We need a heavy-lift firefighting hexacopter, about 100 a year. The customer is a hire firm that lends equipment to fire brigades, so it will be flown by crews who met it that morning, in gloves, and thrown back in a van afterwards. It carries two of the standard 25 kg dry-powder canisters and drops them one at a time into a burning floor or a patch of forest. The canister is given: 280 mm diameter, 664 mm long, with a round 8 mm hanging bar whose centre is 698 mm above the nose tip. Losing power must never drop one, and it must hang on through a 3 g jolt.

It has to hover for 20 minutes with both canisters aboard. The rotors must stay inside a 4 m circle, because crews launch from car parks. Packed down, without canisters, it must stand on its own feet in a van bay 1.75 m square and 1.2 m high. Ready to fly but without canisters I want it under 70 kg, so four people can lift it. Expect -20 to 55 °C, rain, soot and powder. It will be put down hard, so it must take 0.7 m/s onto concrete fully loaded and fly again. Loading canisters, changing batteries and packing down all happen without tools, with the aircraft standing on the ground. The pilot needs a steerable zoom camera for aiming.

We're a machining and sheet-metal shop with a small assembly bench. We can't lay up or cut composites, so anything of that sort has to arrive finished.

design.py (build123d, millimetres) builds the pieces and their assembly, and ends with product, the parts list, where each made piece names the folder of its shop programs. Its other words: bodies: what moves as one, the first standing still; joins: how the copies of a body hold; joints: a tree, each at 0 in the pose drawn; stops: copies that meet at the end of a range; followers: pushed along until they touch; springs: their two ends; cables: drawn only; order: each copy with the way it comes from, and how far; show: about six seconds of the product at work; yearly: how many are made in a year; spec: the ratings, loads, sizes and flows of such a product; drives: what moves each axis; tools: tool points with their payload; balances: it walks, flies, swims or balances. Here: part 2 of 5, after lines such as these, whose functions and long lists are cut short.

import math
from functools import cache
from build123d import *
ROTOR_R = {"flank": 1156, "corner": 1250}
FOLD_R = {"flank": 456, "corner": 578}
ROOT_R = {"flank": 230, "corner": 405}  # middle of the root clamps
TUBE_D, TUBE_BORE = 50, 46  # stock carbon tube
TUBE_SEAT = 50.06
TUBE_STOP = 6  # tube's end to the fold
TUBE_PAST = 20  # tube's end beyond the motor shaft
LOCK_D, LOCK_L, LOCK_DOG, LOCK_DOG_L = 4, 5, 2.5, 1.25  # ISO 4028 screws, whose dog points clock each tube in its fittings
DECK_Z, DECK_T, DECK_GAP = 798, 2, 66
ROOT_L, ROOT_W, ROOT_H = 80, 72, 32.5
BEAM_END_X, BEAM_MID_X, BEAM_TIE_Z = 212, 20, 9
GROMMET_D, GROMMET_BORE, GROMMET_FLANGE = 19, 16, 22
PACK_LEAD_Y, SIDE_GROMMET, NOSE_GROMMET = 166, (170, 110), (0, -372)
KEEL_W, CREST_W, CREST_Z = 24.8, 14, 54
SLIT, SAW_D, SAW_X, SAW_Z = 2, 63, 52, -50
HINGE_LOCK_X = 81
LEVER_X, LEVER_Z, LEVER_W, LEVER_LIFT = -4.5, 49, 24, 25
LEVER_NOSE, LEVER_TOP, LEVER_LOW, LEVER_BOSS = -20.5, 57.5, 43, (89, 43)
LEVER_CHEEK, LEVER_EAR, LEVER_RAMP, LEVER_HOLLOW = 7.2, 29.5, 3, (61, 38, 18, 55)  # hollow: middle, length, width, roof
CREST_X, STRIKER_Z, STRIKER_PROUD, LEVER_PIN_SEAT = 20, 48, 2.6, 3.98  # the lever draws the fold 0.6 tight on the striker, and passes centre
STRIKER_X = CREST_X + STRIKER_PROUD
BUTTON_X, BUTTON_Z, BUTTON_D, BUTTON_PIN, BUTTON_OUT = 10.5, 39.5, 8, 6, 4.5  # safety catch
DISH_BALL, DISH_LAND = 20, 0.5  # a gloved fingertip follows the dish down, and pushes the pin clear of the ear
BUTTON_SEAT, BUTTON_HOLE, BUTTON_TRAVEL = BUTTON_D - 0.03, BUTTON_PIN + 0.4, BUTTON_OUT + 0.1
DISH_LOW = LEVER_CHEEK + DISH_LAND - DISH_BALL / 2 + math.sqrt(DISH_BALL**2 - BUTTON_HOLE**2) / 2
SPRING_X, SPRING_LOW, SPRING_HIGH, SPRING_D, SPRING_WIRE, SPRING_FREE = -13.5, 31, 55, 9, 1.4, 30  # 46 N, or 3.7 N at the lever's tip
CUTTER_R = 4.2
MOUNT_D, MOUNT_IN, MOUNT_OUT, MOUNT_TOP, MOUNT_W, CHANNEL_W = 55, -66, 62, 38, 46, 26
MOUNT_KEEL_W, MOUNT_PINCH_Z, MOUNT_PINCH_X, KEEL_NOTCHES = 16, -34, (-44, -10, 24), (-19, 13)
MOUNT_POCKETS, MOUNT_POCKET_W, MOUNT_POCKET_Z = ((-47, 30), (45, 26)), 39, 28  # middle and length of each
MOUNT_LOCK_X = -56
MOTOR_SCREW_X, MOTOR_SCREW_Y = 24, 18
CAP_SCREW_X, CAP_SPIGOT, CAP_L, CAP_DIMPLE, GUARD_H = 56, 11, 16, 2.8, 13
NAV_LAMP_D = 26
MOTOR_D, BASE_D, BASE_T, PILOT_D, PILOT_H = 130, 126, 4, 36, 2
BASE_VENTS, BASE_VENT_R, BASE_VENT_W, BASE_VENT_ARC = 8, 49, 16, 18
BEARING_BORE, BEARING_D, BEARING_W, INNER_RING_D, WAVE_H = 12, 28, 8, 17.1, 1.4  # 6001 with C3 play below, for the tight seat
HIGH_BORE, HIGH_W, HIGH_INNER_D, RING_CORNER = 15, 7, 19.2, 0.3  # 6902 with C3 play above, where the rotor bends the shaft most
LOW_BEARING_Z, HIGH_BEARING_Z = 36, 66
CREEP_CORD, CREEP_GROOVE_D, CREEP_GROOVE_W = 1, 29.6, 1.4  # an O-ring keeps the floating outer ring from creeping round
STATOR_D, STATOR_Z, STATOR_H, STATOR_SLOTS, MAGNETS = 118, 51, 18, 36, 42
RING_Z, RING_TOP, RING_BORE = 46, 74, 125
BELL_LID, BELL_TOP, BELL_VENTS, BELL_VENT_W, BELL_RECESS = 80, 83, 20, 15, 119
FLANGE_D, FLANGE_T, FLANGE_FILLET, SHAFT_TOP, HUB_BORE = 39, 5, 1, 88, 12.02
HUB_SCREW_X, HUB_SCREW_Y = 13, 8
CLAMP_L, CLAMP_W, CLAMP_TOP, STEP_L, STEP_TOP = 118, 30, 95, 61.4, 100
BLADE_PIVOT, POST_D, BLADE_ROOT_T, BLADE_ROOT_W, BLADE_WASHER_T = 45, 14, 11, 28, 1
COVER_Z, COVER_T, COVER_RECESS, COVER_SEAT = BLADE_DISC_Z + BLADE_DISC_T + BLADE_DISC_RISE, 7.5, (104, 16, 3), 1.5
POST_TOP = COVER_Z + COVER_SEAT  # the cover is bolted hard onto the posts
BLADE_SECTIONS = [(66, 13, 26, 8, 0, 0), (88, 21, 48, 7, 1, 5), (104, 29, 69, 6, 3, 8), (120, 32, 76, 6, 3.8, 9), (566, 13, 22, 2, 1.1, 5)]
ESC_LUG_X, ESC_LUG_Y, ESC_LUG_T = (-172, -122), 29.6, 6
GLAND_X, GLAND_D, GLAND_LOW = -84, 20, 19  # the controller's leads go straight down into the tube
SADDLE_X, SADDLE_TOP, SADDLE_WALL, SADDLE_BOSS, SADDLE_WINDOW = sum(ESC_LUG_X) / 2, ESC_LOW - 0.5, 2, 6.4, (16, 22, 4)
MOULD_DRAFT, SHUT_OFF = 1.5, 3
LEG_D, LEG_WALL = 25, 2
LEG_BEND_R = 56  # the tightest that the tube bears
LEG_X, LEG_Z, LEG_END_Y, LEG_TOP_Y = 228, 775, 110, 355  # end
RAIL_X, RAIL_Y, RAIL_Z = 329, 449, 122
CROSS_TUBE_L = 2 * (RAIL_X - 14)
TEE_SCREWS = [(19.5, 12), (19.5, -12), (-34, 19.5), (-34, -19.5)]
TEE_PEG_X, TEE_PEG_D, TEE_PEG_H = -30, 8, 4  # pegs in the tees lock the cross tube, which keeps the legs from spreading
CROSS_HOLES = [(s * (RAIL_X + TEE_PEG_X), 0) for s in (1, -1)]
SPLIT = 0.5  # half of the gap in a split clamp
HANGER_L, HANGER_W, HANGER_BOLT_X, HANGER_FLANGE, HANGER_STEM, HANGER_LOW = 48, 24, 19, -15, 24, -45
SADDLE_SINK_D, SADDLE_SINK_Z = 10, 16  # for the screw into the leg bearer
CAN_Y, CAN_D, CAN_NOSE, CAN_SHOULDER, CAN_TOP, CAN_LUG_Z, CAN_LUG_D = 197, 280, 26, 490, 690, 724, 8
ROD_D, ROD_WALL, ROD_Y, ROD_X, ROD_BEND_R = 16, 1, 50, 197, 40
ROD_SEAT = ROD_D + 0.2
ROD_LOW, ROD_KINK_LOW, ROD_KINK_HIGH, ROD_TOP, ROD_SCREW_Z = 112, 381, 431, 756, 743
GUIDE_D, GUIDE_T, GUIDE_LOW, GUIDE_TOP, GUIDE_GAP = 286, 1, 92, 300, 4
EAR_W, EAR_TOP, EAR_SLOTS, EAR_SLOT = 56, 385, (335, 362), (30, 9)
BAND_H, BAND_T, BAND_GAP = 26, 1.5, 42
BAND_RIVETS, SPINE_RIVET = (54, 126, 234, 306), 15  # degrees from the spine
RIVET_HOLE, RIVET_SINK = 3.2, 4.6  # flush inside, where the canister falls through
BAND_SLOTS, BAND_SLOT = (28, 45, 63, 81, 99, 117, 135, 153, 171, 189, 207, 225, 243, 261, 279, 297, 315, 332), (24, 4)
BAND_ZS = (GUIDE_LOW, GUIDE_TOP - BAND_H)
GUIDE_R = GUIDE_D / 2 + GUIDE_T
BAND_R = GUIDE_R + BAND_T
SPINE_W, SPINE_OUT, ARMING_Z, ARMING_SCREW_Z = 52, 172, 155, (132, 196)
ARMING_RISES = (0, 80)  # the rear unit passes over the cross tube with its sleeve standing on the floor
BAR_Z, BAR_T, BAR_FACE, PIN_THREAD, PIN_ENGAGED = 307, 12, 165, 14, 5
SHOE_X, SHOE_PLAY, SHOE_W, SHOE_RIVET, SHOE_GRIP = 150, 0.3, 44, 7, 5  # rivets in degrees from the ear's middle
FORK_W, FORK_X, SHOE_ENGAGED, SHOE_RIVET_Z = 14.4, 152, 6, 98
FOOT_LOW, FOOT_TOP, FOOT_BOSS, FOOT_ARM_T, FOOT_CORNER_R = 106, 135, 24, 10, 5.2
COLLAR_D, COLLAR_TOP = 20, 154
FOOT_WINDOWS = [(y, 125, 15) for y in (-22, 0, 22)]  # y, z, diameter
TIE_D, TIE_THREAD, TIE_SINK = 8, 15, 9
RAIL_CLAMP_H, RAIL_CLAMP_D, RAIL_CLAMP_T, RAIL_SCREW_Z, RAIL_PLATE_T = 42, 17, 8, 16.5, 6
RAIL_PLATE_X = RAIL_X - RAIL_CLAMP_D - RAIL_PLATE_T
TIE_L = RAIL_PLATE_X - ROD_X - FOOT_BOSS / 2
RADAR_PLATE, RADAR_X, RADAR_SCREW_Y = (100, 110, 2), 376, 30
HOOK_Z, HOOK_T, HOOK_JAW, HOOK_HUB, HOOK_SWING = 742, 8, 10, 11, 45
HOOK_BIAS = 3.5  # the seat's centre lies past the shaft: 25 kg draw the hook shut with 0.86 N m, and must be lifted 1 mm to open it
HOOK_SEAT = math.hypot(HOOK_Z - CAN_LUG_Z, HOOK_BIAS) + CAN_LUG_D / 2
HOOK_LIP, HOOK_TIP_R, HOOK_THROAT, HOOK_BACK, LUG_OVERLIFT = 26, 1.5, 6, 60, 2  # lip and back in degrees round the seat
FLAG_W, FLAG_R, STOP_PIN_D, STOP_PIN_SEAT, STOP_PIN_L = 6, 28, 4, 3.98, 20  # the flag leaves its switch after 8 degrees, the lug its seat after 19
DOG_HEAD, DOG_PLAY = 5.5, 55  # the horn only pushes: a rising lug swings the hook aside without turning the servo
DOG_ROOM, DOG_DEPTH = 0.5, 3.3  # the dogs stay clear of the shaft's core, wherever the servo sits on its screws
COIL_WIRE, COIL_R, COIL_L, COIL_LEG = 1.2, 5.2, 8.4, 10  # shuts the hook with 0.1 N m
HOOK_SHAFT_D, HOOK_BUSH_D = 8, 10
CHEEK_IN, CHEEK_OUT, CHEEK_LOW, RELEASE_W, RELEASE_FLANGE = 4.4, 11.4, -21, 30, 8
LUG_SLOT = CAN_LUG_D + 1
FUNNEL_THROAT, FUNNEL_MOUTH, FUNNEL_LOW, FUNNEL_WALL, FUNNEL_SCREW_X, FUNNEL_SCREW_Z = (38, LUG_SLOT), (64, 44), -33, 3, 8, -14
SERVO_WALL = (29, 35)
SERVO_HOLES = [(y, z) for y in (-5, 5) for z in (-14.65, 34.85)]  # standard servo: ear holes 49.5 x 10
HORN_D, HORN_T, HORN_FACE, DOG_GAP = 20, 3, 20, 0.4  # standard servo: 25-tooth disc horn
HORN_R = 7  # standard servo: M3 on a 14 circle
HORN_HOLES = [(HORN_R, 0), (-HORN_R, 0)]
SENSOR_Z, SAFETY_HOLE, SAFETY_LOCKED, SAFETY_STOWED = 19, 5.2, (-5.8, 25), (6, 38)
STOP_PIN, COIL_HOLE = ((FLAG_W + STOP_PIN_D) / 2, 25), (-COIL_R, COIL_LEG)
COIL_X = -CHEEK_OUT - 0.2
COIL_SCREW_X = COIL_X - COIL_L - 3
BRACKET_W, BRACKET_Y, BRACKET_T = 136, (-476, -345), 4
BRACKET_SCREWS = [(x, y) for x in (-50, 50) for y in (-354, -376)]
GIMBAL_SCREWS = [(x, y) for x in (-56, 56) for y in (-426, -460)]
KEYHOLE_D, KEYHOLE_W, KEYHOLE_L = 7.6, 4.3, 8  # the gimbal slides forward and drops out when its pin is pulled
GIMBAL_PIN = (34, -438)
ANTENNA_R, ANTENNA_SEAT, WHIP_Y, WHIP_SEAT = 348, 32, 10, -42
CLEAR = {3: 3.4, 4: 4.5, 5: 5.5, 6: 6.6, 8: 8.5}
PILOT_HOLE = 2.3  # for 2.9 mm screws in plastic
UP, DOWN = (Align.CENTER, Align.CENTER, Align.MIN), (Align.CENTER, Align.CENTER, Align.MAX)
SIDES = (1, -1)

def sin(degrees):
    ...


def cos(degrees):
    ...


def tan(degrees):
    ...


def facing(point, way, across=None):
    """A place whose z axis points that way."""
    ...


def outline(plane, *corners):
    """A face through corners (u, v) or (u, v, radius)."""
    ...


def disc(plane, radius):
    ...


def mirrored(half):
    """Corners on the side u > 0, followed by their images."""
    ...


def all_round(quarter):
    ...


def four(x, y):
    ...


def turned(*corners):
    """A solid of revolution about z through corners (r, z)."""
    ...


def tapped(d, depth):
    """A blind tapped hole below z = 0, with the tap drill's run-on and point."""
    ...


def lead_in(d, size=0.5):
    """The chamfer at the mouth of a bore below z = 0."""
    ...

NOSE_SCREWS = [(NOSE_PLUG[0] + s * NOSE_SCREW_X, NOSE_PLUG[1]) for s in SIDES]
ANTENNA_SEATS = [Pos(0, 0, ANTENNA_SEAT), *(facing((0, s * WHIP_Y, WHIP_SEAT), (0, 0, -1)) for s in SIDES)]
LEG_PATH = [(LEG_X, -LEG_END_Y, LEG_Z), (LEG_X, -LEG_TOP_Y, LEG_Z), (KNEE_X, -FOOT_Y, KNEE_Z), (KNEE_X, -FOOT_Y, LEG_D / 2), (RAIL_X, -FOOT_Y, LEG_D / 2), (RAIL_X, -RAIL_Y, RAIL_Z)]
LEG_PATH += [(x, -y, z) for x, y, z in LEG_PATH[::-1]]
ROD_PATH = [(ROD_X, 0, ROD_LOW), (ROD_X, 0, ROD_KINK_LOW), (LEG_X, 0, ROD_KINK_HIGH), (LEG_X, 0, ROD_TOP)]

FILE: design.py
def make_latch_lever():
    boss_x, boss_z = LEVER_BOSS
    back, y = STRIKER_X + 5.4, LEVER_CHEEK
    side = [
        (LEVER_NOSE, LEVER_TOP, 1), (LEVER_NOSE, 53), (-9, LEVER_LOW, 3), (0.5, LEVER_LOW, CUTTER_R), (0.5, LEVER_EAR, 1), (back, LEVER_EAR, 1), (back, LEVER_LOW, CUTTER_R), (back + 12, 49.5, 10),
        (boss_x - 6, 49.5, CUTTER_R), (boss_x - 5, boss_z - 4.5, 4.5), (boss_x + 5, boss_z - 4.5, 4.5), (boss_x + 6, 51, CUTTER_R),
        (122, 67, 1.5), (119, 72, 1.5), (boss_x + 3, LEVER_TOP, 12),
    ]
    with BuildPart() as lever:
        extrude(outline(Plane.XZ, *side), LEVER_W / 2, both=True)
        pocket = [(LEVER_NOSE - 5, -y), (STRIKER_X, -y, STRIKER_PROUD), (STRIKER_X, y, STRIKER_PROUD), (LEVER_NOSE - 5, y)]  # swallows both lugs; its end wall bears on the striker
        extrude(outline(Plane.XY.offset(LEVER_EAR), *pocket), CREST_Z - LEVER_EAR, mode=Mode.SUBTRACT)
        ears = [(-y, LEVER_LOW), (y, LEVER_LOW), (y, LEVER_EAR + LEVER_RAMP), (y + LEVER_RAMP, LEVER_EAR), (-y, LEVER_EAR)]  # the ramp presses the button in
        extrude(outline(Plane.YZ, *ears), back + 1, mode=Mode.SUBTRACT)
        middle, length, width, roof = LEVER_HOLLOW
        with BuildSketch(Plane.XY.offset(roof)):
            with Locations((middle, 0)):
                RectangleRounded(length, width, CUTTER_R)
        extrude(amount=LEVER_LOW - roof, mode=Mode.SUBTRACT)
        with Locations((SPRING_X, 0, SPRING_HIGH)):
            Cylinder(SPRING_D / 2 + 0.3, 2, align=DOWN, mode=Mode.SUBTRACT)
        with Locations(facing((LEVER_X, 0, LEVER_Z), (0, 1, 0))):
            Hole(LEVER_PIN_SEAT / 2)
        with Locations(facing((BUTTON_X, LEVER_W / 2, BUTTON_Z), (0, 1, 0))):
            Hole(BUTTON_HOLE / 2, LEVER_W / 2)
        with Locations(facing((BUTTON_X, DISH_LOW + DISH_BALL / 2, BUTTON_Z), (0, 1, 0))):
            Sphere(DISH_BALL / 2, mode=Mode.SUBTRACT)
        with Locations(facing((boss_x, 0, boss_z), (0, 1, 0))):
            Hole(1.5)
    return lever.part


def make_latch_spring():
    with BuildPart() as spring:
        Cylinder(SPRING_D / 2, SPRING_HIGH - SPRING_LOW, align=UP)
        Hole(SPRING_D / 2 - SPRING_WIRE)
    return spring.part


# ---------------------------------------------------------------- rotor head


def mount_section():
    with BuildSketch(Plane.YZ) as section:
        Rectangle(MOUNT_W, MOUNT_TOP + 0.5, align=(Align.CENTER, Align.MIN))
        Rectangle(CHANNEL_W, 2 * MOUNT_D, mode=Mode.SUBTRACT)  # clears the shaft's screw and the phase leads
        Circle(MOUNT_D / 2)
        Rectangle(MOUNT_KEEL_W, 48, align=(Align.CENTER, Align.MAX))
        Circle(TUBE_SEAT / 2, mode=Mode.SUBTRACT)
    return section.sketch


def make_motor_mount():
    r = MOUNT_D / 2
    keel = [(-56, -r, CUTTER_R), (-54, -40, 4), (-36, -40, CUTTER_R), (-33, -47, 1.5), (27, -47, 1.5), (30, -40, CUTTER_R), (38, -40, 3), (40, -r, CUTTER_R)]
    with BuildPart() as mount:
        extrude(mount_section(), MOUNT_OUT + 5, both=True)
        extrude(outline(Plane.XZ, (MOUNT_OUT, MOUNT_TOP), (MOUNT_IN, MOUNT_TOP), (MOUNT_IN, -r), *keel, (MOUNT_OUT, -r)), MOUNT_D, both=True, mode=Mode.INTERSECT)
        Box(3 * MOUNT_OUT, SLIT, MOUNT_D, align=DOWN, mode=Mode.SUBTRACT)
        with BuildSketch(Plane.XZ):
            with Locations(*[(x, -48.5) for x in KEEL_NOTCHES]):
                SlotOverall(12, 2 * CUTTER_R)
        extrude(amount=MOUNT_KEEL_W, both=True, mode=Mode.SUBTRACT)
        for middle, length in MOUNT_POCKETS:
            with BuildSketch(Plane.XY.offset(MOUNT_POCKET_Z)):
                with Locations((middle, 0)):
                    RectangleRounded(length, MOUNT_POCKET_W, CUTTER_R)
            extrude(amount=MOUNT_TOP, mode=Mode.SUBTRACT)
        with Locations(facing((MOUNT_LOCK_X, 0, 0), (0, 1, 0))):
            Cylinder(LOCK_D / 2, MOUNT_D, align=UP, mode=Mode.SUBTRACT)
        with Locations((0, 0, MOUNT_TOP)):
            Cylinder(PILOT_D / 2 + 0.025, PILOT_H + 0.5, align=DOWN, mode=Mode.SUBTRACT)
            with Locations(*four(MOTOR_SCREW_X, MOTOR_SCREW_Y)):
                add(tapped(5, 11), mode=Mode.SUBTRACT)
        with Locations(*[facing((x, 0, MOUNT_PINCH_Z), (0, 1, 0)) for x in MOUNT_PINCH_X]):
            Cylinder(CLEAR[4] / 2, MOUNT_KEEL_W, align=UP, mode=Mode.SUBTRACT)
            Cylinder(2, MOUNT_KEEL_W, align=DOWN, mode=Mode.SUBTRACT)
        with Locations(facing((CAP_SCREW_X, 0, 0), (0, 1, 0))):
            Hole(2.5 / 2)
        with Locations(facing((MOUNT_IN, 0, 0), (-1, 0, 0))):
            add(lead_in(TUBE_SEAT, 0.6), mode=Mode.SUBTRACT)
    return mount.part


def guard_plan(inset=0):
    return outline(Plane.XY, *mirrored([(8 - inset, inset - 41, 3 - inset), (9 - inset, -24.5 - inset)]))


def make_end_cap(drilled=True):
    """Along z, from the mount's end face; +y is up."""
    r, rim, seat = TUBE_D / 2 - 0.1, MOUNT_D / 2 - 1, NAV_LAMP_D / 2 + 0.15
    outside = [(r - 0.9, -CAP_SPIGOT), (r - 0.15, 0.8 - CAP_SPIGOT), (r, 0), (rim, 0), (rim - 0.15, 5), (22, CAP_L - 3, 3), (17, CAP_L), (seat + 0.15, CAP_L), (seat, 5), (8, 5)]
    inside = [(8.1, 3), (seat + 2, 3), (seat + 2.3, CAP_L - 3), (18.6, CAP_L - 3), (r - 2.8, 2), (r - 2.4, -CAP_SPIGOT)]
    with BuildPart() as cap:
        add(turned(*outside, *inside))
        with Locations((0, 0, 4)):
            with PolarLocations(rim + 2, 10):
                Cone(5, 5 + CAP_L * tan(MOULD_DRAFT), CAP_L, align=UP, mode=Mode.SUBTRACT)  # flutes
        with BuildPart():  # guard under the lamp, and the plate that closes the mount's channel
            extrude(guard_plan(), GUARD_H, taper=MOULD_DRAFT)
            extrude(guard_plan(2), GUARD_H - 2, taper=MOULD_DRAFT, mode=Mode.SUBTRACT)
            extrude(outline(Plane.XY, *mirrored([(CHANNEL_W / 2 + 2, 18), (CHANNEL_W / 2 + 2, MOUNT_TOP - 0.5, 2)])), 2.5, taper=MOULD_DRAFT)
            Cone(r - 1, 19, CAP_L - 2, align=UP, mode=Mode.SUBTRACT)
        if drilled:
            with Locations(facing((0, 0, CAP_SCREW_X - MOUNT_OUT), (1, 0, 0))):
                Hole(CAP_DIMPLE / 2)
    return cap.part


def trough(radius):
    """Round below the tube's axis, with sides that open upward."""
    wide = radius / cos(SHUT_OFF) + SADDLE_TOP * tan(SHUT_OFF)
    with BuildSketch(Plane.YZ.offset(SADDLE_X)) as section:
        with BuildLine():
            bow = CenterArc((0, 0), radius, 180 + SHUT_OFF, 180 - 2 * SHUT_OFF)
            Polyline(bow @ 1, (wide, SADDLE_TOP), (-wide, SADDLE_TOP), bow @ 0)
        make_face()
    return section.sketch


def saddle_window():
    with BuildSketch(Plane.XZ.offset(-TUBE_D / 2 + 6)) as window:
        with Locations((SADDLE_X, -2)):
            RectangleRounded(*SADDLE_WINDOW)
    return window.sketch


def make_controller_saddle():
    r = TUBE_D / 2
    with BuildPart() as saddle:
        extrude(trough(r + SADDLE_WALL), 40, both=True)
        extrude(outline(Plane.XZ.shift_origin((SADDLE_X, 0, 0)), *mirrored([(32, SADDLE_TOP), (31.5, 8), (17.5, -12), (17, -r - 3)])), TUBE_D, both=True, mode=Mode.INTERSECT)
        with BuildSketch(Plane.XY.offset(-r - 1)):  # keel
            with Locations((SADDLE_X, 0)):
                Rectangle(33, 3)
        extrude(amount=-5, taper=MOULD_DRAFT)
        extrude(trough(r), 40, both=True, mode=Mode.SUBTRACT)
        with Locations(*[(x, s * ESC_LUG_Y, SADDLE_TOP) for x in ESC_LUG_X for s in SIDES]):
            Cone(SADDLE_BOSS / 2 - 0.3, SADDLE_BOSS / 2, 13, align=DOWN)
            Cone(PILOT_HOLE / 2 - 0.05, PILOT_HOLE / 2 + 0.05, 11, align=DOWN, mode=Mode.SUBTRACT)
        window = extrude(saddle_window(), -12, taper=-MOULD_DRAFT, mode=Mode.SUBTRACT)
        mirror(window, Plane.XZ, mode=Mode.SUBTRACT)
    return saddle.part


BASE_TOP = HIGH_BEARING_Z + HIGH_W + 0.5
STATOR_SEAT = PILOT_D - 0.04  # for retaining compound
FIXED_SEAT, FLOATING_SEAT = BEARING_D - 0.02, BEARING_D + 0.01  # the fixed ring is tight to 80 C, and goes in with retaining compound
CREEP_Z = HIGH_BEARING_Z + HIGH_W / 2


def make_motor_base():
    low, face, seat, tight = MOUNT_TOP - PILOT_H, MOUNT_TOP + BASE_T, FLOATING_SEAT / 2, FIXED_SEAT / 2
    with BuildPart() as base:
        add(turned(
            (tight + 0.5, low), (PILOT_D / 2 - 0.5, low), (PILOT_D / 2, low + 0.5), (PILOT_D / 2, MOUNT_TOP), (BASE_D / 2 - 0.5, MOUNT_TOP), (BASE_D / 2, MOUNT_TOP + 0.5),
            (BASE_D / 2, face - 0.5), (BASE_D / 2 - 0.5, face), (21, face, 1), (21, STATOR_Z), (STATOR_SEAT / 2, STATOR_Z), (STATOR_SEAT / 2, BASE_TOP - 1), (STATOR_SEAT / 2 - 0.5, BASE_TOP),
            (seat + 0.5, BASE_TOP), (seat, BASE_TOP - 0.5), (seat, HIGH_BEARING_Z - WAVE_H), (11, HIGH_BEARING_Z - WAVE_H), (11, low + BEARING_W), (tight, low + BEARING_W), (tight, low + 0.5),
        ))
        with Locations((0, 0, CREEP_Z)):
            Cylinder(CREEP_GROOVE_D / 2, CREEP_GROOVE_W, mode=Mode.SUBTRACT)
        with BuildSketch(Plane.XY.offset(face)):
            with PolarLocations(0, BASE_VENTS):
                SlotArc(Edge.make_circle(BASE_VENT_R, start_angle=-BASE_VENT_ARC / 2, end_angle=BASE_VENT_ARC / 2), BASE_VENT_W)
            with Locations(*four(MOTOR_SCREW_X, MOTOR_SCREW_Y)):
                Circle(CLEAR[5] / 2)
        extrude(amount=-BASE_T, mode=Mode.SUBTRACT)
    return base.part


SHAFT_D, SHAFT_SEAT = BEARING_BORE - 0.01, HIGH_BORE + 0.01  # slides in the lower bearing, k5 in the upper
SHAFT_CONE, SHOULDER_D, SHOULDER_Z = 10, 18, HIGH_BEARING_Z + HIGH_W  # the cone leads the upper bearing onto its seat


def make_motor_shaft():
    r, seat, under = SHAFT_D / 2, SHAFT_SEAT / 2, BELL_LID - FLANGE_T
    with BuildPart() as shaft:
        add(turned(
            (0, LOW_BEARING_Z), (r - 0.5, LOW_BEARING_Z), (r, LOW_BEARING_Z + 0.5), (r, HIGH_BEARING_Z - SHAFT_CONE), (seat, HIGH_BEARING_Z),
            (seat, SHOULDER_Z, RING_CORNER), (SHOULDER_D / 2, SHOULDER_Z), (SHOULDER_D / 2, under, FLANGE_FILLET), (FLANGE_D / 2, under), (FLANGE_D / 2, BELL_LID),
            (r, BELL_LID), (r, SHAFT_TOP - 0.5), (r - 0.5, SHAFT_TOP), (0, SHAFT_TOP),
        ))
        with Locations(facing((0, 0, LOW_BEARING_Z), (0, 0, -1))):
            add(tapped(5, 13), mode=Mode.SUBTRACT)
        with Locations(*four(HUB_SCREW_X, HUB_SCREW_Y)):
            Hole(2, SHAFT_TOP)
    return shaft.part


SPIGOT_D, SPIGOT_H = RING_BORE + 0.1, 3.5  # a closed hoop, pressed into the magnet ring with retaining compound, and tight down to -20 C
RING_LEAD_IN = 0.5
VENT_LOW = RING_TOP - RING_LEAD_IN
VENT_CUTS = (SPIGOT_D / 2 + 2, BELL_RECESS / 2 - 2)  # a keyseat cutter opens each vent from outside and inside, past the hoop


def make_motor_bell():
    r, low = MOTOR_D / 2, RING_TOP - SPIGOT_H
    with BuildPart() as bell:
        add(turned(
            (HUB_BORE / 2, BELL_LID), (BELL_RECESS / 2, BELL_LID), (BELL_RECESS / 2, low), (SPIGOT_D / 2 - 0.5, low), (SPIGOT_D / 2, low + 0.5), (SPIGOT_D / 2, RING_TOP),
            (r, RING_TOP), (r, BELL_LID + 1.2), (r - 7, BELL_TOP), (HUB_BORE / 2, BELL_TOP),
        ))
        with BuildSketch(Plane.XY.offset(VENT_LOW)):
            for radius in VENT_CUTS:
                with PolarLocations(radius, BELL_VENTS):
                    Circle(BELL_VENT_W / 2)
        extrude(amount=BELL_LID - VENT_LOW, mode=Mode.SUBTRACT)
        with Locations(*four(HUB_SCREW_X, HUB_SCREW_Y)):
            Hole(CLEAR[4] / 2, SHAFT_TOP)
    return bell.part


def make_blade_clamp():
    with BuildPart() as clamp:
        with BuildSketch(Plane.XY.offset(BELL_TOP)):
            SlotOverall(CLAMP_L, CLAMP_W)
        extrude(amount=CLAMP_TOP - BELL_TOP)
        with Locations((0, 0, CLAMP_TOP)):
            Box(STEP_L, CLAMP_W, STEP_TOP - CLAMP_TOP, align=UP)  # stops the folded blades
            with Locations(*[(s * BLADE_PIVOT, 0) for s in SIDES]):
                add(turned((0, 0), (POST_D / 2, 0), (POST_D / 2, POST_TOP - CLAMP_TOP - 0.5), (POST_D / 2 - 0.5, POST_TOP - CLAMP_TOP), (0, POST_TOP - CLAMP_TOP)))
            with Locations(*four(HUB_SCREW_X, HUB_SCREW_Y)):
                Cylinder(4, 10, align=UP, mode=Mode.SUBTRACT)
                Hole(CLEAR[4] / 2)
            Hole(HUB_BORE / 2)
        with Locations(*[(s * BLADE_PIVOT, 0, POST_TOP) for s in SIDES]):
            add(tapped(6, 15), mode=Mode.SUBTRACT)
    return clamp.part


def make_clamp_cover():
    with BuildPart() as cover:
        with BuildSketch(Plane.XY.offset(COVER_Z)):
            SlotOverall(CLAMP_L, CLAMP_W - 2)
        extrude(amount=COVER_T)
        chamfer(cover.edges().group_by(Axis.Z)[-1], 1.5)
        with BuildSketch(Plane.XY.offset(COVER_Z + COVER_T)):
            SlotOverall(*COVER_RECESS[:2])
        extrude(amount=-COVER_RECESS[2], mode=Mode.SUBTRACT)
        with Locations(*[(s * BLADE_PIVOT, 0, COVER_Z) for s in SIDES]):
            Hole(POST_D / 2 + 0.05, COVER_SEAT)
            Hole(CLEAR[6] / 2)
    return cover.part


def make_antenna_clamp():
    r = TUBE_D / 2
    with BuildPart() as clamp:
        extrude(disc(Plane.YZ, r + 4), 12, both=True)
        Cylinder(12, ANTENNA_SEAT, align=UP)
        Box(20, 2 * WHIP_Y + 16, -WHIP_SEAT, align=DOWN)
        with Locations((0, -r - 5, 0)):
            Box(16, 12, 16)
        extrude(disc(Plane.YZ, r), 20, both=True, mode=Mode.SUBTRACT)
        with Locations((0, -r - 5, 0)):
            Box(30, 20, SLIT, mode=Mode.SUBTRACT)
        with Locations((0, -r - 7, 0)):
            Cylinder(CLEAR[3] / 2, 20, align=UP, mode=Mode.SUBTRACT)
            Cylinder(PILOT_HOLE / 2, 8, align=DOWN, mode=Mode.SUBTRACT)
        with Locations(*ANTENNA_SEATS):
            Hole(3.5, 9)  # M6 heat-set inserts
    return clamp.part


# ---------------------------------------------------------------- landing gear and rack


def bent_tube(points, d, wall, radius):
    with BuildPart() as tube:
        with BuildLine() as path:
            FilletPolyline(*points, radius=radius)
        with BuildSketch(Plane(origin=points[0], z_dir=Vector(points[1]) - Vector(points[0]))):
            Circle(d / 2)
            Circle(d / 2 - wall, mode=Mode.SUBTRACT)
        sweep(path=path.wire())
    return tube.part


def make_landing_frame():
    return bent_tube(LEG_PATH, LEG_D, LEG_WALL, LEG_BEND_R)


def make_guide_rod():
    with BuildPart() as rod:
        add(bent_tube(ROD_PATH, ROD_D, ROD_WALL, ROD_BEND_R))
        with Locations(facing((ROD_X, 0, RAIL_Z), (1, 0, 0)), facing((LEG_X, 0, ROD_SCREW_Z), (1, 0, 0))):
            Hole(CLEAR[4] / 2, ROD_D)
    return rod.part


def make_cross_tube():
    with BuildPart() as tube:
        with BuildSketch(Plane.YZ):
            Circle(LEG_D / 2)
            Circle(LEG_D / 2 - LEG_WALL, mode=Mode.SUBTRACT)
        extrude(amount=CROSS_TUBE_L / 2, both=True)
        with Locations(*CROSS_HOLES):
            Hole(CLEAR[TEE_PEG_D] / 2)
    return tube.part


def make_tee_half():
    """The rail runs along y, the cross tube comes from -x."""
    r, peg = LEG_D / 2, TEE_PEG_D / 2
    with BuildPart() as tee:
        extrude(disc(Plane.XZ, r + 3), 22, both=True)
        extrude(disc(Plane.YZ, r + 3), -46)
        with BuildSketch():
            with Locations(*TEE_SCREWS):
                RectangleRounded(12, 12, 3.5)
        extrude(amount=SPLIT + 5)
        extrude(disc(Plane.XZ, r), 30, both=True, mode=Mode.SUBTRACT)
        extrude(disc(Plane.YZ.offset(-r - 1), r), -40, mode=Mode.SUBTRACT)
        with Locations((TEE_PEG_X, 0, r - TEE_PEG_H)):
            add(turned((0, 0), (peg - 0.5, 0), (peg, 0.5), (peg, TEE_PEG_H + 1), (0, TEE_PEG_H + 1)))
        with Locations(*TEE_SCREWS):
            Hole(CLEAR[3] / 2)
        split(bisect_by=Plane.XY.offset(SPLIT))
    return tee.part


def saddle_section():
    with BuildSketch(Plane.XZ) as section:
        with Locations((0, SPLIT)):
            Rectangle(HANGER_L, DECK_Z - LEG_Z - SPLIT, align=(Align.CENTER, Align.MIN))
        Circle(LEG_D / 2, mode=Mode.SUBTRACT)
    return section.sketch


def make_leg_saddle():
    with BuildPart() as saddle:
        extrude(saddle_section(), HANGER_W / 2, both=True)
        with Locations(*[(s * HANGER_BOLT_X, 0) for s in SIDES]):
            Hole(CLEAR[5] / 2)
        Hole(CLEAR[5] / 2)
        Cylinder(SADDLE_SINK_D / 2, SADDLE_SINK_Z, align=UP, mode=Mode.SUBTRACT)
    return saddle.part


def hanger_section():
    side = [(HANGER_L / 2, -SPLIT), (HANGER_L / 2, HANGER_FLANGE, 1), (HANGER_STEM / 2, HANGER_FLANGE, 2), (HANGER_STEM / 2, HANGER_LOW, 1)]
    with BuildSketch(Plane.XZ) as section:
        add(outline(Plane.XY, *mirrored(side)))
        Circle(LEG_D / 2, mode=Mode.SUBTRACT)
    return section.sketch


def make_rod_hanger():
    with BuildPart() as hanger:
        extrude(hanger_section(), HANGER_W / 2, both=True)
        with Locations(*[(s * HANGER_BOLT_X, 0) for s in SIDES]):
            Hole(CLEAR[5] / 2)
        with Locations(facing((0, 0, HANGER_LOW), (0, 0, -1))):
            Hole(ROD_SEAT / 2, ROD_TOP - LEG_Z - HANGER_LOW)
            add(lead_in(ROD_SEAT), mode=Mode.SUBTRACT)
        with Locations(facing((0, 0, ROD_SCREW_Z - LEG_Z), (1, 0, 0))):
            Cylinder(CLEAR[4] / 2, HANGER_STEM, align=UP, mode=Mode.SUBTRACT)
            Cylinder(2, HANGER_STEM, align=DOWN, mode=Mode.SUBTRACT)
    return hanger.part


def make_cross_bar():
    """About the canister's axis; it spans two rods and carries a pin that the sleeve hangs on."""
    x, y = ROD_X, ROD_Y
    half = [(13, SHOE_X + SHOE_PLAY, 1), (13, BAR_FACE - 10, 6), (y + 13, x - 12, 10), (y + 13, x + 12, 10), (y - 11, x + 12, 10), (y - 13, x - 10, 8), (13, BAR_FACE, 6)]
    with BuildPart() as bar:
        extrude(outline(Plane.XY, *[(v, u, *rest) for u, v, *rest in mirrored(half)]), BAR_T / 2, both=True)
        with Locations(*[(x, s * y) for s in SIDES]):
            Hole(ROD_SEAT / 2)
        with Locations(*[facing((x, s * y, 0), (1, 0, 0)) for s in SIDES]):
            Cylinder(2, 15, align=UP, mode=Mode.SUBTRACT)
        with Locations(facing((BAR_FACE, 0, 0), (1, 0, 0))):
            Hole(4, BAR_FACE - SHOE_X)
    return bar.part


def make_rod_foot():
    """About the canister's axis, at its height over the floor. The sleeve's shoe rises into its fork."""
    x, y, b = ROD_X, ROD_Y, FOOT_BOSS / 2
    web = [(y + b, x + b, 3), (y + b, x - b, 3), (y - b, x - b, 3), (y - b, x + b - 6, FOOT_CORNER_R)]
    with BuildPart() as foot:
        extrude(outline(Plane.XY.offset(FOOT_LOW), *[(v, u, *rest) for u, v, *rest in mirrored(web)]), FOOT_TOP - FOOT_LOW)
        extrude(outline(Plane.XY.offset(FOOT_LOW), *[(v, u, *rest) for u, v, *rest in mirrored([(14, x + b - 3), (14, BAND_R + SHOE_PLAY, 2)])]), FOOT_ARM_T)
        fillet(foot.edges().filter_by(Axis.Z).filter_by(lambda e: abs(e.center().X - (x + b - 6)) < 0.1 and abs(abs(e.center().Y) - 14) < 0.1), FOOT_CORNER_R)
        with BuildSketch(Plane.XY.offset(FOOT_LOW)):
            with Locations((x - 16, 0)):
                RectangleRounded(30, 18, FOOT_CORNER_R)
            with Locations((FORK_X - 10, 0)):
                RectangleRounded(20, FORK_W, 3.1)
        extrude(amount=FOOT_ARM_T, mode=Mode.SUBTRACT)
        with Locations(*[(x, s * y, COLLAR_TOP) for s in SIDES]):
            Cylinder(COLLAR_D / 2, COLLAR_TOP - FOOT_TOP, align=DOWN)
            Hole(ROD_SEAT / 2, COLLAR_TOP - ROD_LOW)
            add(lead_in(ROD_SEAT), mode=Mode.SUBTRACT)
        with Locations(*[facing((x, s * y, RAIL_Z), (1, 0, 0)) for s in SIDES]):
            Hole(CLEAR[4] / 2)
        for v, z, d in FOOT_WINDOWS:
            with Locations(facing((x + b, v, z), (1, 0, 0))):
                Hole(d / 2, 8)
    return foot.part


def make_tie_rod():
    """Stiff along its length, but it bends with the landing gear."""
    r = TIE_D / 2
    with BuildPart() as tie:
        add(turned((0, 0), (r - 0.3, 0), (r, 0.3), (r, TIE_L - 0.3), (r - 0.3, TIE_L), (0, TIE_L)))
        with Locations(facing((0, 0, 0), (0, 0, -1)), Pos(0, 0, TIE_L)):
            add(tapped(4, TIE_THREAD), mode=Mode.SUBTRACT)
    return tie.part


def make_rail_plate():
    """Flat in x and y; x runs along the rail."""
    h = RAIL_CLAMP_H / 2
    with BuildPart() as plate:
        with BuildSketch():
            add(outline(Plane.XY, *all_round([(RADAR_SCREW_Y - 7, h - 7, 4), (RADAR_SCREW_Y - 4, h, 1), (ROD_Y + 7, h, 2)])))
            with Locations((-25, -2), (0, 0), (25, -2)):
                Circle(8, mode=Mode.SUBTRACT)
            with Locations(*four(ROD_Y, RAIL_SCREW_Z)):
                Circle(1.5, mode=Mode.SUBTRACT)
        extrude(amount=RAIL_PLATE_T)
        with Locations(*[(s * ROD_Y, 0, RAIL_PLATE_T) for s in SIDES]):
            CounterSinkHole(CLEAR[4] / 2, TIE_SINK / 2, counter_sink_angle=90)
        with Locations(*[facing((s * RADAR_SCREW_Y, h, RAIL_PLATE_T / 2), (0, 1, 0)) for s in SIDES]):
            add(tapped(3, 8), mode=Mode.SUBTRACT)
    return plate.part


def make_rail_clamp():
    """Half of a clamp, flat in x and y, about the rail's axis."""
    with BuildPart() as clamp:
        with BuildSketch():
            add(outline(Plane.XY, (SPLIT, -RAIL_CLAMP_H / 2), (RAIL_CLAMP_D, -RAIL_CLAMP_H / 2, 1), (RAIL_CLAMP_D, RAIL_CLAMP_H / 2, 1), (SPLIT, RAIL_CLAMP_H / 2)))
            Circle(LEG_D / 2, mode=Mode.SUBTRACT)
        extrude(amount=RAIL_CLAMP_T / 2, both=True)
        with Locations(*[facing((0, s * RAIL_SCREW_Z, 0), (1, 0, 0)) for s in SIDES]):
            Hole(CLEAR[3] / 2)
    return clamp.part


RADAR_PLATE_X = RAIL_PLATE_X + RAIL_PLATE_T / 2

RADAR_SCREWS = [(RADAR_X + x, y) for x, y in ((-16, 30), (16, -30))]


def make_radar_plate():
    with BuildPart() as plate:
        with BuildSketch():
            with Locations((RAIL_PLATE_X + RADAR_PLATE[0] / 2 - 2, 0)):
                RectangleRounded(RADAR_PLATE[0] + 4, RADAR_PLATE[1], 2)
            with Locations(*[(RADAR_PLATE_X, s * RADAR_SCREW_Y) for s in SIDES], *RADAR_SCREWS):
                Circle(CLEAR[3] / 2, mode=Mode.SUBTRACT)
        extrude(amount=RADAR_PLATE[2])
    return plate.part


def round_guide(angle, radius, z):
    """A place on the sleeve that faces outward; the angle counts from the spine, which points to -y."""
    return facing((radius * sin(angle), -radius * cos(angle), z), (sin(angle), -cos(angle), 0), (cos(angle), sin(angle), 0))


def rolled(inside, thickness, gap, low, high):
    """A rolled strip whose open seam of so many degrees faces -y."""
    section = outline(Plane.XZ, (inside, low), (inside + thickness, low), (inside + thickness, high), (inside, high))
    return Solid.revolve(section.rotate(Axis.Z, gap / 2 - 90), 360 - gap, Axis.Z)


SLEEVE_RIVETS = [(a, z + BAND_H / 2) for a in (*BAND_RIVETS, SPINE_RIVET, -SPINE_RIVET) for z in BAND_ZS]
SHOE_RIVETS = [(a + s * SHOE_RIVET, z) for a in (90, 270) for s in SIDES for z in (SHOE_RIVET_Z, BAR_Z)]


def make_canister_sleeve():
    with BuildPart() as sleeve:
        add(rolled(GUIDE_D / 2, GUIDE_T, GUIDE_GAP, GUIDE_LOW, EAR_TOP))
        ear = [(EAR_W / 2, EAR_TOP, 20), (EAR_W / 2, GUIDE_TOP, 6), (GUIDE_D, GUIDE_TOP), (GUIDE_D, 0)]
        extrude(outline(Plane.YZ, *mirrored(ear)), GUIDE_D, both=True, mode=Mode.INTERSECT)
        with BuildSketch(Plane.YZ):
            with Locations(*[(0, z) for z in EAR_SLOTS]):
                SlotOverall(*EAR_SLOT)
        extrude(amount=GUIDE_D, both=True, mode=Mode.SUBTRACT)
        with Locations(*[round_guide(a, GUIDE_D / 2, z) for a, z in SLEEVE_RIVETS + SHOE_RIVETS]):
            add(turned((0, -0.5), (RIVET_SINK / 2 + 0.5, -0.5), (RIVET_HOLE / 2, (RIVET_SINK - RIVET_HOLE) / 2), (RIVET_HOLE / 2, 3), (0, 3)), mode=Mode.SUBTRACT)
    return sleeve.part


BAND_SHOE_RIVETS = [(a, z - GUIDE_LOW) for a, z in SHOE_RIVETS if z < GUIDE_TOP]


def make_sleeve_band():
    with BuildPart() as band:
        add(rolled(GUIDE_R, BAND_T, BAND_GAP, 0, BAND_H))
        with BuildSketch(*[Plane(round_guide(a, GUIDE_R, BAND_H / 2)) for a in BAND_SLOTS]):
            SlotOverall(*BAND_SLOT)
        extrude(amount=3, both=True, mode=Mode.SUBTRACT)
        with Locations(*[round_guide(a, GUIDE_R, BAND_H / 2) for a in BAND_RIVETS]):
            Hole(RIVET_HOLE / 2, 3)
        with Locations(*[round_guide(a, GUIDE_R, z) for a, z in BAND_SHOE_RIVETS]):
            Hole(RIVET_HOLE / 2, 3)
    return band.part


def shoe(seat, low, high, rivet_z, lug):
    """A curved strap with two rivet holes and a lug, on the sleeve's side toward +x."""
    with BuildPart() as strap:
        with Locations((0, 0, low)):
            Cylinder(GUIDE_D / 2 + SHOE_GRIP, high - low, align=UP)
        with Locations((GUIDE_R, 0, 0)):
            Box(20, SHOE_W, EAR_TOP, align=UP, mode=Mode.INTERSECT)
        add(lug)
        Cylinder(seat, EAR_TOP, align=UP, mode=Mode.SUBTRACT)
        with Locations(*[round_guide(90 + s * SHOE_RIVET, GUIDE_R, rivet_z) for s in SIDES]):
            Hole(RIVET_HOLE / 2, SHOE_GRIP + 1)
    return strap.part


def make_pin_shoe():
    """Its ramp pushes the ring pin back as the sleeve is lifted."""
    low, high = GUIDE_TOP + 0.5, BAR_Z + BAR_T / 2
    with BuildPart() as lug:
        extrude(outline(Plane.XZ, (GUIDE_R - 2, low), (SHOE_X, low), (SHOE_X, high), (GUIDE_R + 0.8, high + 12), (GUIDE_R - 2, high + 12)), 10, both=True)
    with BuildPart() as pin_shoe:
        add(shoe(GUIDE_R, low, high, BAR_Z, lug.part))
        with Locations(facing((SHOE_X, 0, BAR_Z), (1, 0, 0))):
            Hole(2.7, SHOE_X - GUIDE_R + 1)
    return pin_shoe.part


def make_foot_shoe():
    """Its tongue stands in the rod foot's fork."""
    out, half, under, top = FORK_X - SHOE_PLAY, FORK_W / 2 - SHOE_PLAY, FOOT_LOW - SHOE_PLAY, FOOT_LOW + SHOE_ENGAGED
    with BuildPart() as lug:
        extrude(outline(Plane.XY.offset(GUIDE_LOW), (GUIDE_R, -half), (out, -half, 3), (out, half, 3), (GUIDE_R, half)), top - GUIDE_LOW)
        chamfer([e for e in lug.edges().group_by(Axis.Z)[-1] if e.center().X > GUIDE_R + 0.1], 2)
    with BuildPart() as foot_shoe:
        add(shoe(BAND_R, GUIDE_LOW, under, SHOE_RIVET_Z, lug.part))
    return foot_shoe.part


def make_sleeve_spine():
    """Closes the sleeve's seam and carries the arming unit."""
    high, front = GUIDE_TOP - GUIDE_LOW, Plane.XZ.offset(SPINE_OUT)
    with BuildPart() as spine:
        with BuildSketch(Plane.XY.offset(GUIDE_LOW)):
            with Locations((0, 25 - SPINE_OUT)):
                RectangleRounded(SPINE_W, 50, 3)
        extrude(amount=high)
        with Locations((0, 27 - SPINE_OUT, GUIDE_LOW + 2)):
            Box(SPINE_W - 4, 50, high - 4, align=UP, mode=Mode.SUBTRACT)
        for z in BAND_ZS:
            add(rolled(GUIDE_R - 1, BAND_T + 1, 360 - BAND_GAP + 2, z, z + BAND_H).rotate(Axis.Z, 180))
        with BuildSketch(Plane.XY.offset(GUIDE_LOW)):  # foot
            with Locations((0, 6 - SPINE_OUT)):
                RectangleRounded(SPINE_W + 4, 36, 12)
        extrude(amount=-12)
        with Locations(*[(s * 14, -SPINE_OUT - 5, GUIDE_LOW) for s in SIDES]):
            Box(6, 12, 22, align=UP)
        with Locations(*[facing((0, -SPINE_OUT, z), (0, -1, 0)) for z in (low + rise for low in ARMING_SCREW_Z for rise in ARMING_RISES)]):
            Cylinder(4, 11, align=DOWN)
            Hole(PILOT_HOLE / 2, 12)
        with BuildSketch(front):
            with Locations(*[Location((s * 11, z, 0), (0, 0, -s * 45)) for s in SIDES for z in range(218, 280, 15)]):
                SlotOverall(18, 3.5)
        extrude(amount=-4, mode=Mode.SUBTRACT)
        with Locations(*[facing((s * (SPINE_W / 2 - 8), -SPINE_OUT, GUIDE_TOP - 10), (0, -1, 0)) for s in SIDES]):
            CounterBoreHole(1.5, 3, 0.8, 3)
        with Locations((0, -SPINE_OUT, GUIDE_TOP)):
            Box(1, 100, 1.4, mode=Mode.SUBTRACT)  # seam
        Cylinder(GUIDE_R, EAR_TOP, align=UP, mode=Mode.SUBTRACT)
        with Locations(*[round_guide(s * SPINE_RIVET, GUIDE_R, z + BAND_H / 2) for s in SIDES for z in BAND_ZS]):
            Hole(RIVET_HOLE / 2, 3)
    return spine.part


# ---------------------------------------------------------------- release and gimbal bracket

FUNNEL_SEATS = [facing((x, y, FUNNEL_SCREW_Z), (0, y, 0)) for x, y in four(FUNNEL_SCREW_X, RELEASE_W / 2)]


def make_release_frame():
    top = DECK_Z - HOOK_Z
    under, a, b, (c, d) = top - RELEASE_FLANGE, CHEEK_IN, CHEEK_OUT, SERVO_WALL
    side = [
        (-28, top), (-28, under), (-b, under, CUTTER_R), (-b, CHEEK_LOW), (-a, CHEEK_LOW), (-a, under, CUTTER_R), (a, under, CUTTER_R), (a, CHEEK_LOW), (b, CHEEK_LOW),
        (b, under, CUTTER_R), (c, under, CUTTER_R), (c, -21), (d, -21), (d, top),
    ]
    with BuildPart() as frame:
        extrude(outline(Plane.XZ, *side), RELEASE_W / 2, both=True)
        with Locations(facing((0, 0, 0), (1, 0, 0))):
            Hole(HOOK_BUSH_D / 2, b + 1)
        with BuildSketch(Plane.YZ):  # holds the canister's lug, so that the hook slides from under it
            with Locations((0, CAN_LUG_Z - HOOK_Z + LUG_OVERLIFT)):
                Circle(LUG_SLOT / 2)
                Rectangle(LUG_SLOT, 10, align=(Align.CENTER, Align.MAX))
        extrude(amount=b + 1, both=True, mode=Mode.SUBTRACT)
        with BuildSketch(Plane.YZ.offset(d)):
            with Locations((0, 10.1)):
                RectangleRounded(21.6, 42, 2.6)
            with Locations(*SERVO_HOLES):
                Circle(2)
        extrude(amount=c - d, mode=Mode.SUBTRACT)
        with Locations(facing((0, 0, SENSOR_Z), (-1, 0, 0))):
            Cylinder(2.5, b + 1, align=UP, mode=Mode.SUBTRACT)
        with Locations(*[facing((0, *place), (1, 0, 0)) for place in (SAFETY_LOCKED, SAFETY_STOWED)]):
            Hole(SAFETY_HOLE / 2, b + 1)  # on the ground the safety pin stands behind the hook's flag
        with Locations(facing((0, *STOP_PIN), (1, 0, 0))):
            Hole(STOP_PIN_SEAT / 2, b + 1)
        with Locations(facing((0, *COIL_HOLE), (-1, 0, 0))):
            Cylinder(COIL_WIRE / 2 + 0.15, b + 1, align=UP, mode=Mode.SUBTRACT)
        with Locations(*FUNNEL_SEATS):
            add(tapped(3, 6), mode=Mode.SUBTRACT)
        with Locations(*[(s * BEAM_MID_X, 0, top) for s in SIDES]):
            Hole(CLEAR[5] / 2, RELEASE_FLANGE + 1)
    return frame.part


def make_lug_funnel():
    """Catches the lug of a canister that leans or is turned, and brings it into the frame's slot."""
    def hopper(wall):
        ends = ((FUNNEL_THROAT, CHEEK_LOW), (FUNNEL_MOUTH, FUNNEL_LOW))
        return [outline(Plane.XY.offset(z), *all_round([(length / 2 + wall, width / 2 + wall, 3 + wall)])) for (length, width), z in ends]

    inside, wide = RELEASE_W / 2, RELEASE_W + 2 * FUNNEL_WALL
    with BuildPart() as funnel:
        loft(hopper(FUNNEL_WALL), ruled=True)
        with Locations((0, 0, FUNNEL_SCREW_Z + 5)):
            Box(2 * CHEEK_OUT + 1, wide, FUNNEL_SCREW_Z + 5 - FUNNEL_LOW - 4, align=DOWN)
        with Locations((0, 0, CHEEK_LOW)):
            Box(FUNNEL_THROAT[0], 2 * inside, -CHEEK_LOW, align=UP, mode=Mode.SUBTRACT)
        loft(hopper(0), ruled=True, mode=Mode.SUBTRACT)
        extrude(disc(Plane.YZ, HOOK_SEAT + HOOK_JAW + HOOK_BIAS + 0.5), CHEEK_IN + 0.2, both=True, mode=Mode.SUBTRACT)
        with Locations(*FUNNEL_SEATS):
            Hole(CLEAR[3] / 2, FUNNEL_WALL + 1)
    return funnel.part


def make_release_hook():
    """Flat in x and y. The load draws it shut against the stop pin; its nose is a ramp, by which a rising lug pushes it aside."""
    at = lambda radius, angle: Vector(HOOK_BIAS + radius * sin(angle), -radius * cos(angle))
    outside, inside = HOOK_SEAT + HOOK_JAW, HOOK_SEAT - HOOK_THROAT
    end = math.degrees(math.asin(((HOOK_HUB + HOOK_THROAT) ** 2 - inside**2 - HOOK_BIAS**2) / (2 * HOOK_BIAS * inside)))  # where the throat's round touches seat and hub
    throat, tip = at(inside, end), at(HOOK_SEAT + HOOK_TIP_R, -HOOK_LIP)
    ramp = tip - Vector(sin(45), cos(45)) * HOOK_TIP_R
    with BuildPart() as hook:
        with BuildSketch() as face:
            with BuildLine():
                RadiusArc(at(HOOK_SEAT, -HOOK_LIP), ramp, -HOOK_TIP_R)
                Line(ramp, at(outside, -3))
                RadiusArc(at(outside, -3), at(outside, HOOK_BACK), -outside)
                Polyline(at(outside, HOOK_BACK), (HOOK_HUB * cos(45), HOOK_HUB * sin(45)), (0, 0), throat, at(HOOK_SEAT, end))
                RadiusArc(at(HOOK_SEAT, end), at(HOOK_SEAT, -HOOK_LIP), HOOK_SEAT)
            make_face()
            with Locations(throat):
                Circle(HOOK_THROAT, mode=Mode.SUBTRACT)
            Circle(HOOK_HUB)
            with Locations((0, FLAG_R / 2)):  # flag for the stop pin, the proximity switch and the safety pin
                RectangleRounded(FLAG_W, FLAG_R, 1)
            Circle(HOOK_SHAFT_D / 2, mode=Mode.SUBTRACT)
        extrude(amount=HOOK_T / 2, both=True, dir=(0, 0, 1))
        fillet([edge for edge in hook.edges().filter_by(Axis.Z) if abs(abs(edge.center().X) - FLAG_W / 2) < 0.01 and 5 < edge.center().Y < 15], CUTTER_R)
        with Locations(facing((0, 0, 0), (-1, 0, 0))):
            Cylinder(2, HOOK_HUB + 1, align=UP, mode=Mode.SUBTRACT)
    return hook.part


HOOK_FLAT = HOOK_SHAFT_D / 2 - 0.8
HOOK_SHAFT_END, DOG_FACE = COIL_SCREW_X - 4, HORN_FACE - DOG_GAP


def make_hook_shaft():
    """Along z. The heads of the horn's two screws stand in the notches of its flange."""
    r, low, rim, under, root = HOOK_SHAFT_D / 2 - 0.02, HOOK_SHAFT_END, HORN_D / 2, DOG_FACE - HORN_T, HORN_R - DOG_ROOM
    with BuildPart() as shaft:
        add(turned((0, low), (r - 0.5, low), (r, low + 0.5), (r, under), (rim, under), (rim, DOG_FACE), (0, DOG_FACE)))
        with Locations((-HOOK_FLAT - 2, 0, 0)):
            Box(4, HOOK_SHAFT_D, 5, mode=Mode.SUBTRACT)
        with BuildSketch(Plane.XY.offset(DOG_FACE)):
            with PolarLocations(0, len(HORN_HOLES)):
                for radius in (root, rim):
                    SlotArc(Edge.make_circle(radius, start_angle=-DOG_PLAY, end_angle=0), DOG_HEAD)
                with PolarLocations((root + rim) / 2, 2, -DOG_PLAY, DOG_PLAY, endpoint=True):
                    Rectangle(rim - root, DOG_HEAD)
        extrude(amount=-DOG_DEPTH, mode=Mode.SUBTRACT)
        with Locations(facing((0, 0, COIL_SCREW_X), (-1, 0, 0))):
            Hole(1.5)
    return shaft.part


COIL_TAIL = (-COIL_R * cos(40), -COIL_R * sin(40))


def make_hook_spring():
    """Along z, about the hook's shaft: one leg is hooked in the frame, the other bears on the head of the shaft's screw."""
    r, first, last = COIL_WIRE / 2, COIL_X - COIL_WIRE / 2, COIL_X - COIL_L
    with BuildPart() as spring:
        add(turned((COIL_R - r, last), (COIL_R + r, last), (COIL_R + r, COIL_X), (COIL_R - r, COIL_X)))
        with BuildLine() as leg:
            FilletPolyline((-COIL_R, 0, first), (*COIL_HOLE, first), (*COIL_HOLE, first + 6), radius=0.7)
        sweep(disc(Plane((-COIL_R, 0, first), z_dir=(0, 1, 0)), r - 0.01), leg.wire())
        with Locations((*COIL_TAIL, last + r)):
            Cylinder(r - 0.01, 6, align=DOWN)
    return spring.part


def make_gimbal_bracket():
    with BuildPart() as bracket:
        with BuildSketch():
            with Locations((0, sum(BRACKET_Y) / 2)):
                RectangleRounded(BRACKET_W, BRACKET_Y[1] - BRACKET_Y[0], 2)
            with Locations(*[(x, y) for x in (-32, 2) for y in (-434, -448, -462)], (34, -462)):
                SlotOverall(26, 6, mode=Mode.SUBTRACT)
            with Locations(*[(x, y - KEYHOLE_L / 2) for x, y in GIMBAL_SCREWS]):
                SlotCenterToCenter(KEYHOLE_L, KEYHOLE_W, rotation=90, mode=Mode.SUBTRACT)
            for d, places in ((4, BRACKET_SCREWS), (3, NOSE_SCREWS), (KEYHOLE_D, [(x, y - KEYHOLE_L) for x, y in GIMBAL_SCREWS]), (8, [GIMBAL_PIN]), (GROMMET_D + 9, [NOSE_GROMMET])):
                with Locations(*places):
                    Circle(d / 2, mode=Mode.SUBTRACT)
        extrude(amount=BRACKET_T)
    return bracket.part


# ---------------------------------------------------------------- bought units


def make_carbon_tube(length, locks, gland=None):  # cut and drilled by the tube's maker
    with BuildPart() as tube:
        with BuildSketch(Plane.YZ):
            Circle(TUBE_D / 2)
            Circle(TUBE_BORE / 2, mode=Mode.SUBTRACT)
        extrude(amount=length)
        with Locations(*[facing((x, 0, 0), side) for x, side in locks]):
            Cylinder(LOCK_DOG / 2 + 0.05, TUBE_D, align=UP, mode=Mode.SUBTRACT)
        if gland:
            with Locations((gland, 0, 0)):
                Cylinder(GLAND_D / 2, TUBE_D, align=UP, mode=Mode.SUBTRACT)
    return tube.part


def stub_length(of):
    return FOLD_R[of] - TUBE_STOP - ROOT_R[of] + ROOT_L // 2


def tube_length(of):
    return ROTOR_R[of] + TUBE_PAST - FOLD_R[of] - TUBE_STOP


def make_stub(of):
    length = stub_length(of)
    return make_carbon_tube(length, [(ROOT_L / 2, (0, 0, -1)), *[(length + TUBE_STOP - HINGE_LOCK_X, (0, s, 0)) for s in SIDES]])


def make_arm_tube(of):
    length = tube_length(of)
    return make_carbon_tube(length, [(length - TUBE_PAST + MOUNT_LOCK_X, (0, 1, 0)), *[(HINGE_LOCK_X - TUBE_STOP, (0, s, 0)) for s in SIDES]], length - TUBE_PAST + GLAND_X)


def make_stator():
    r = STATOR_D / 2
    with BuildPart() as stator:
        with BuildSketch(Plane.XY.offset(STATOR_Z)):
            Circle(r)
            Circle(r - 1.5, mode=Mode.SUBTRACT)
            with PolarLocations(r - 1, STATOR_SLOTS, start_angle=180 / STATOR_SLOTS):
                Rectangle(4, 2, mode=Mode.SUBTRACT)
            with PolarLocations(r - 8.5, STATOR_SLOTS):
                Rectangle(16, 4)
            Circle(r - 15)
            Circle(r - 20, mode=Mode.SUBTRACT)
            with PolarLocations(r - 29, 4):
                Rectangle(20, 5)
            Circle(PILOT_D / 2 + 4)
            Circle(PILOT_D / 2, mode=Mode.SUBTRACT)
        extrude(amount=STATOR_H)
    return stator.part


def make_windings():
    r = STATOR_D / 2
    with BuildPart() as coils:
        with Locations((0, 0, STATOR_Z + STATOR_H / 2)):
            with PolarLocations(r - 8.2, STATOR_SLOTS):
                Box(12.4, 7.4, STATOR_H + 6)
                Box(14, 4, STATOR_H, mode=Mode.SUBTRACT)
        add(turned((r - 13, STATOR_Z - 5), (r - 9, STATOR_Z - 5), (r - 9, STATOR_Z - 2), (r - 13, STATOR_Z - 2)))  # phase connections
    return coils.part


def make_magnet_ring():
    with BuildPart() as ring:
        add(turned((RING_BORE / 2, RING_Z), (MOTOR_D / 2 - 1, RING_Z), (MOTOR_D / 2, RING_Z + 1), (MOTOR_D / 2, RING_TOP), (RING_BORE / 2, RING_TOP)))
        with Locations((0, 0, RING_TOP)):
            add(lead_in(RING_BORE, RING_LEAD_IN), mode=Mode.SUBTRACT)
        with Locations((0, 0, STATOR_Z + STATOR_H / 2)):
            with PolarLocations(STATOR_D / 2 + 2.2, MAGNETS):
                Box(3.4, 7.5, STATOR_H + 2)
    return ring.part


def make_blade(hand):
    """About its pivot, along x; hand 1 turns anticlockwise seen from above."""
    mid = CLAMP_TOP + BLADE_WASHER_T + BLADE_ROOT_T / 2
    with BuildPart() as blade:
        for radius, lead, chord, thick, camber, pitch in BLADE_SECTIONS:
            with BuildSketch(Plane.YZ.offset(radius - BLADE_PIVOT)):
                rise = lambda along, up: up * thick + camber * (4 * along * (1 - along) - 0.5)
                rib = lambda along, up: (hand * (lead - along * chord * cos(pitch) - rise(along, up) * sin(pitch)), mid + (lead / 2 - along * chord) * sin(pitch) + rise(along, up) * cos(pitch))
                with BuildLine():
                    Spline(rib(1, 0.04), rib(0.65, 0.45), rib(0.3, 0.62), rib(0.08, 0.4), rib(0, 0))
                    Spline(rib(0, 0), rib(0.08, -0.3), rib(0.3, -0.38), rib(0.65, -0.22), rib(1, -0.04))
                    Line(rib(1, -0.04), rib(1, 0.04))
                make_face()
        loft(ruled=True)
        root = [(22, BLADE_ROOT_W / 2, 10), (45, 9, 8), (45, -9, 8), (22, -BLADE_ROOT_W / 2, 10)]
        extrude(outline(Plane.XY.offset(mid), (0, BLADE_ROOT_W / 2), *root, (0, -BLADE_ROOT_W / 2)), BLADE_ROOT_T / 2, both=True)
        with Locations((0, 0, mid)):
            Cylinder(BLADE_ROOT_W / 2, BLADE_ROOT_T)
            Hole(POST_D / 2 + 0.04, BLADE_ROOT_T)
    return blade.part
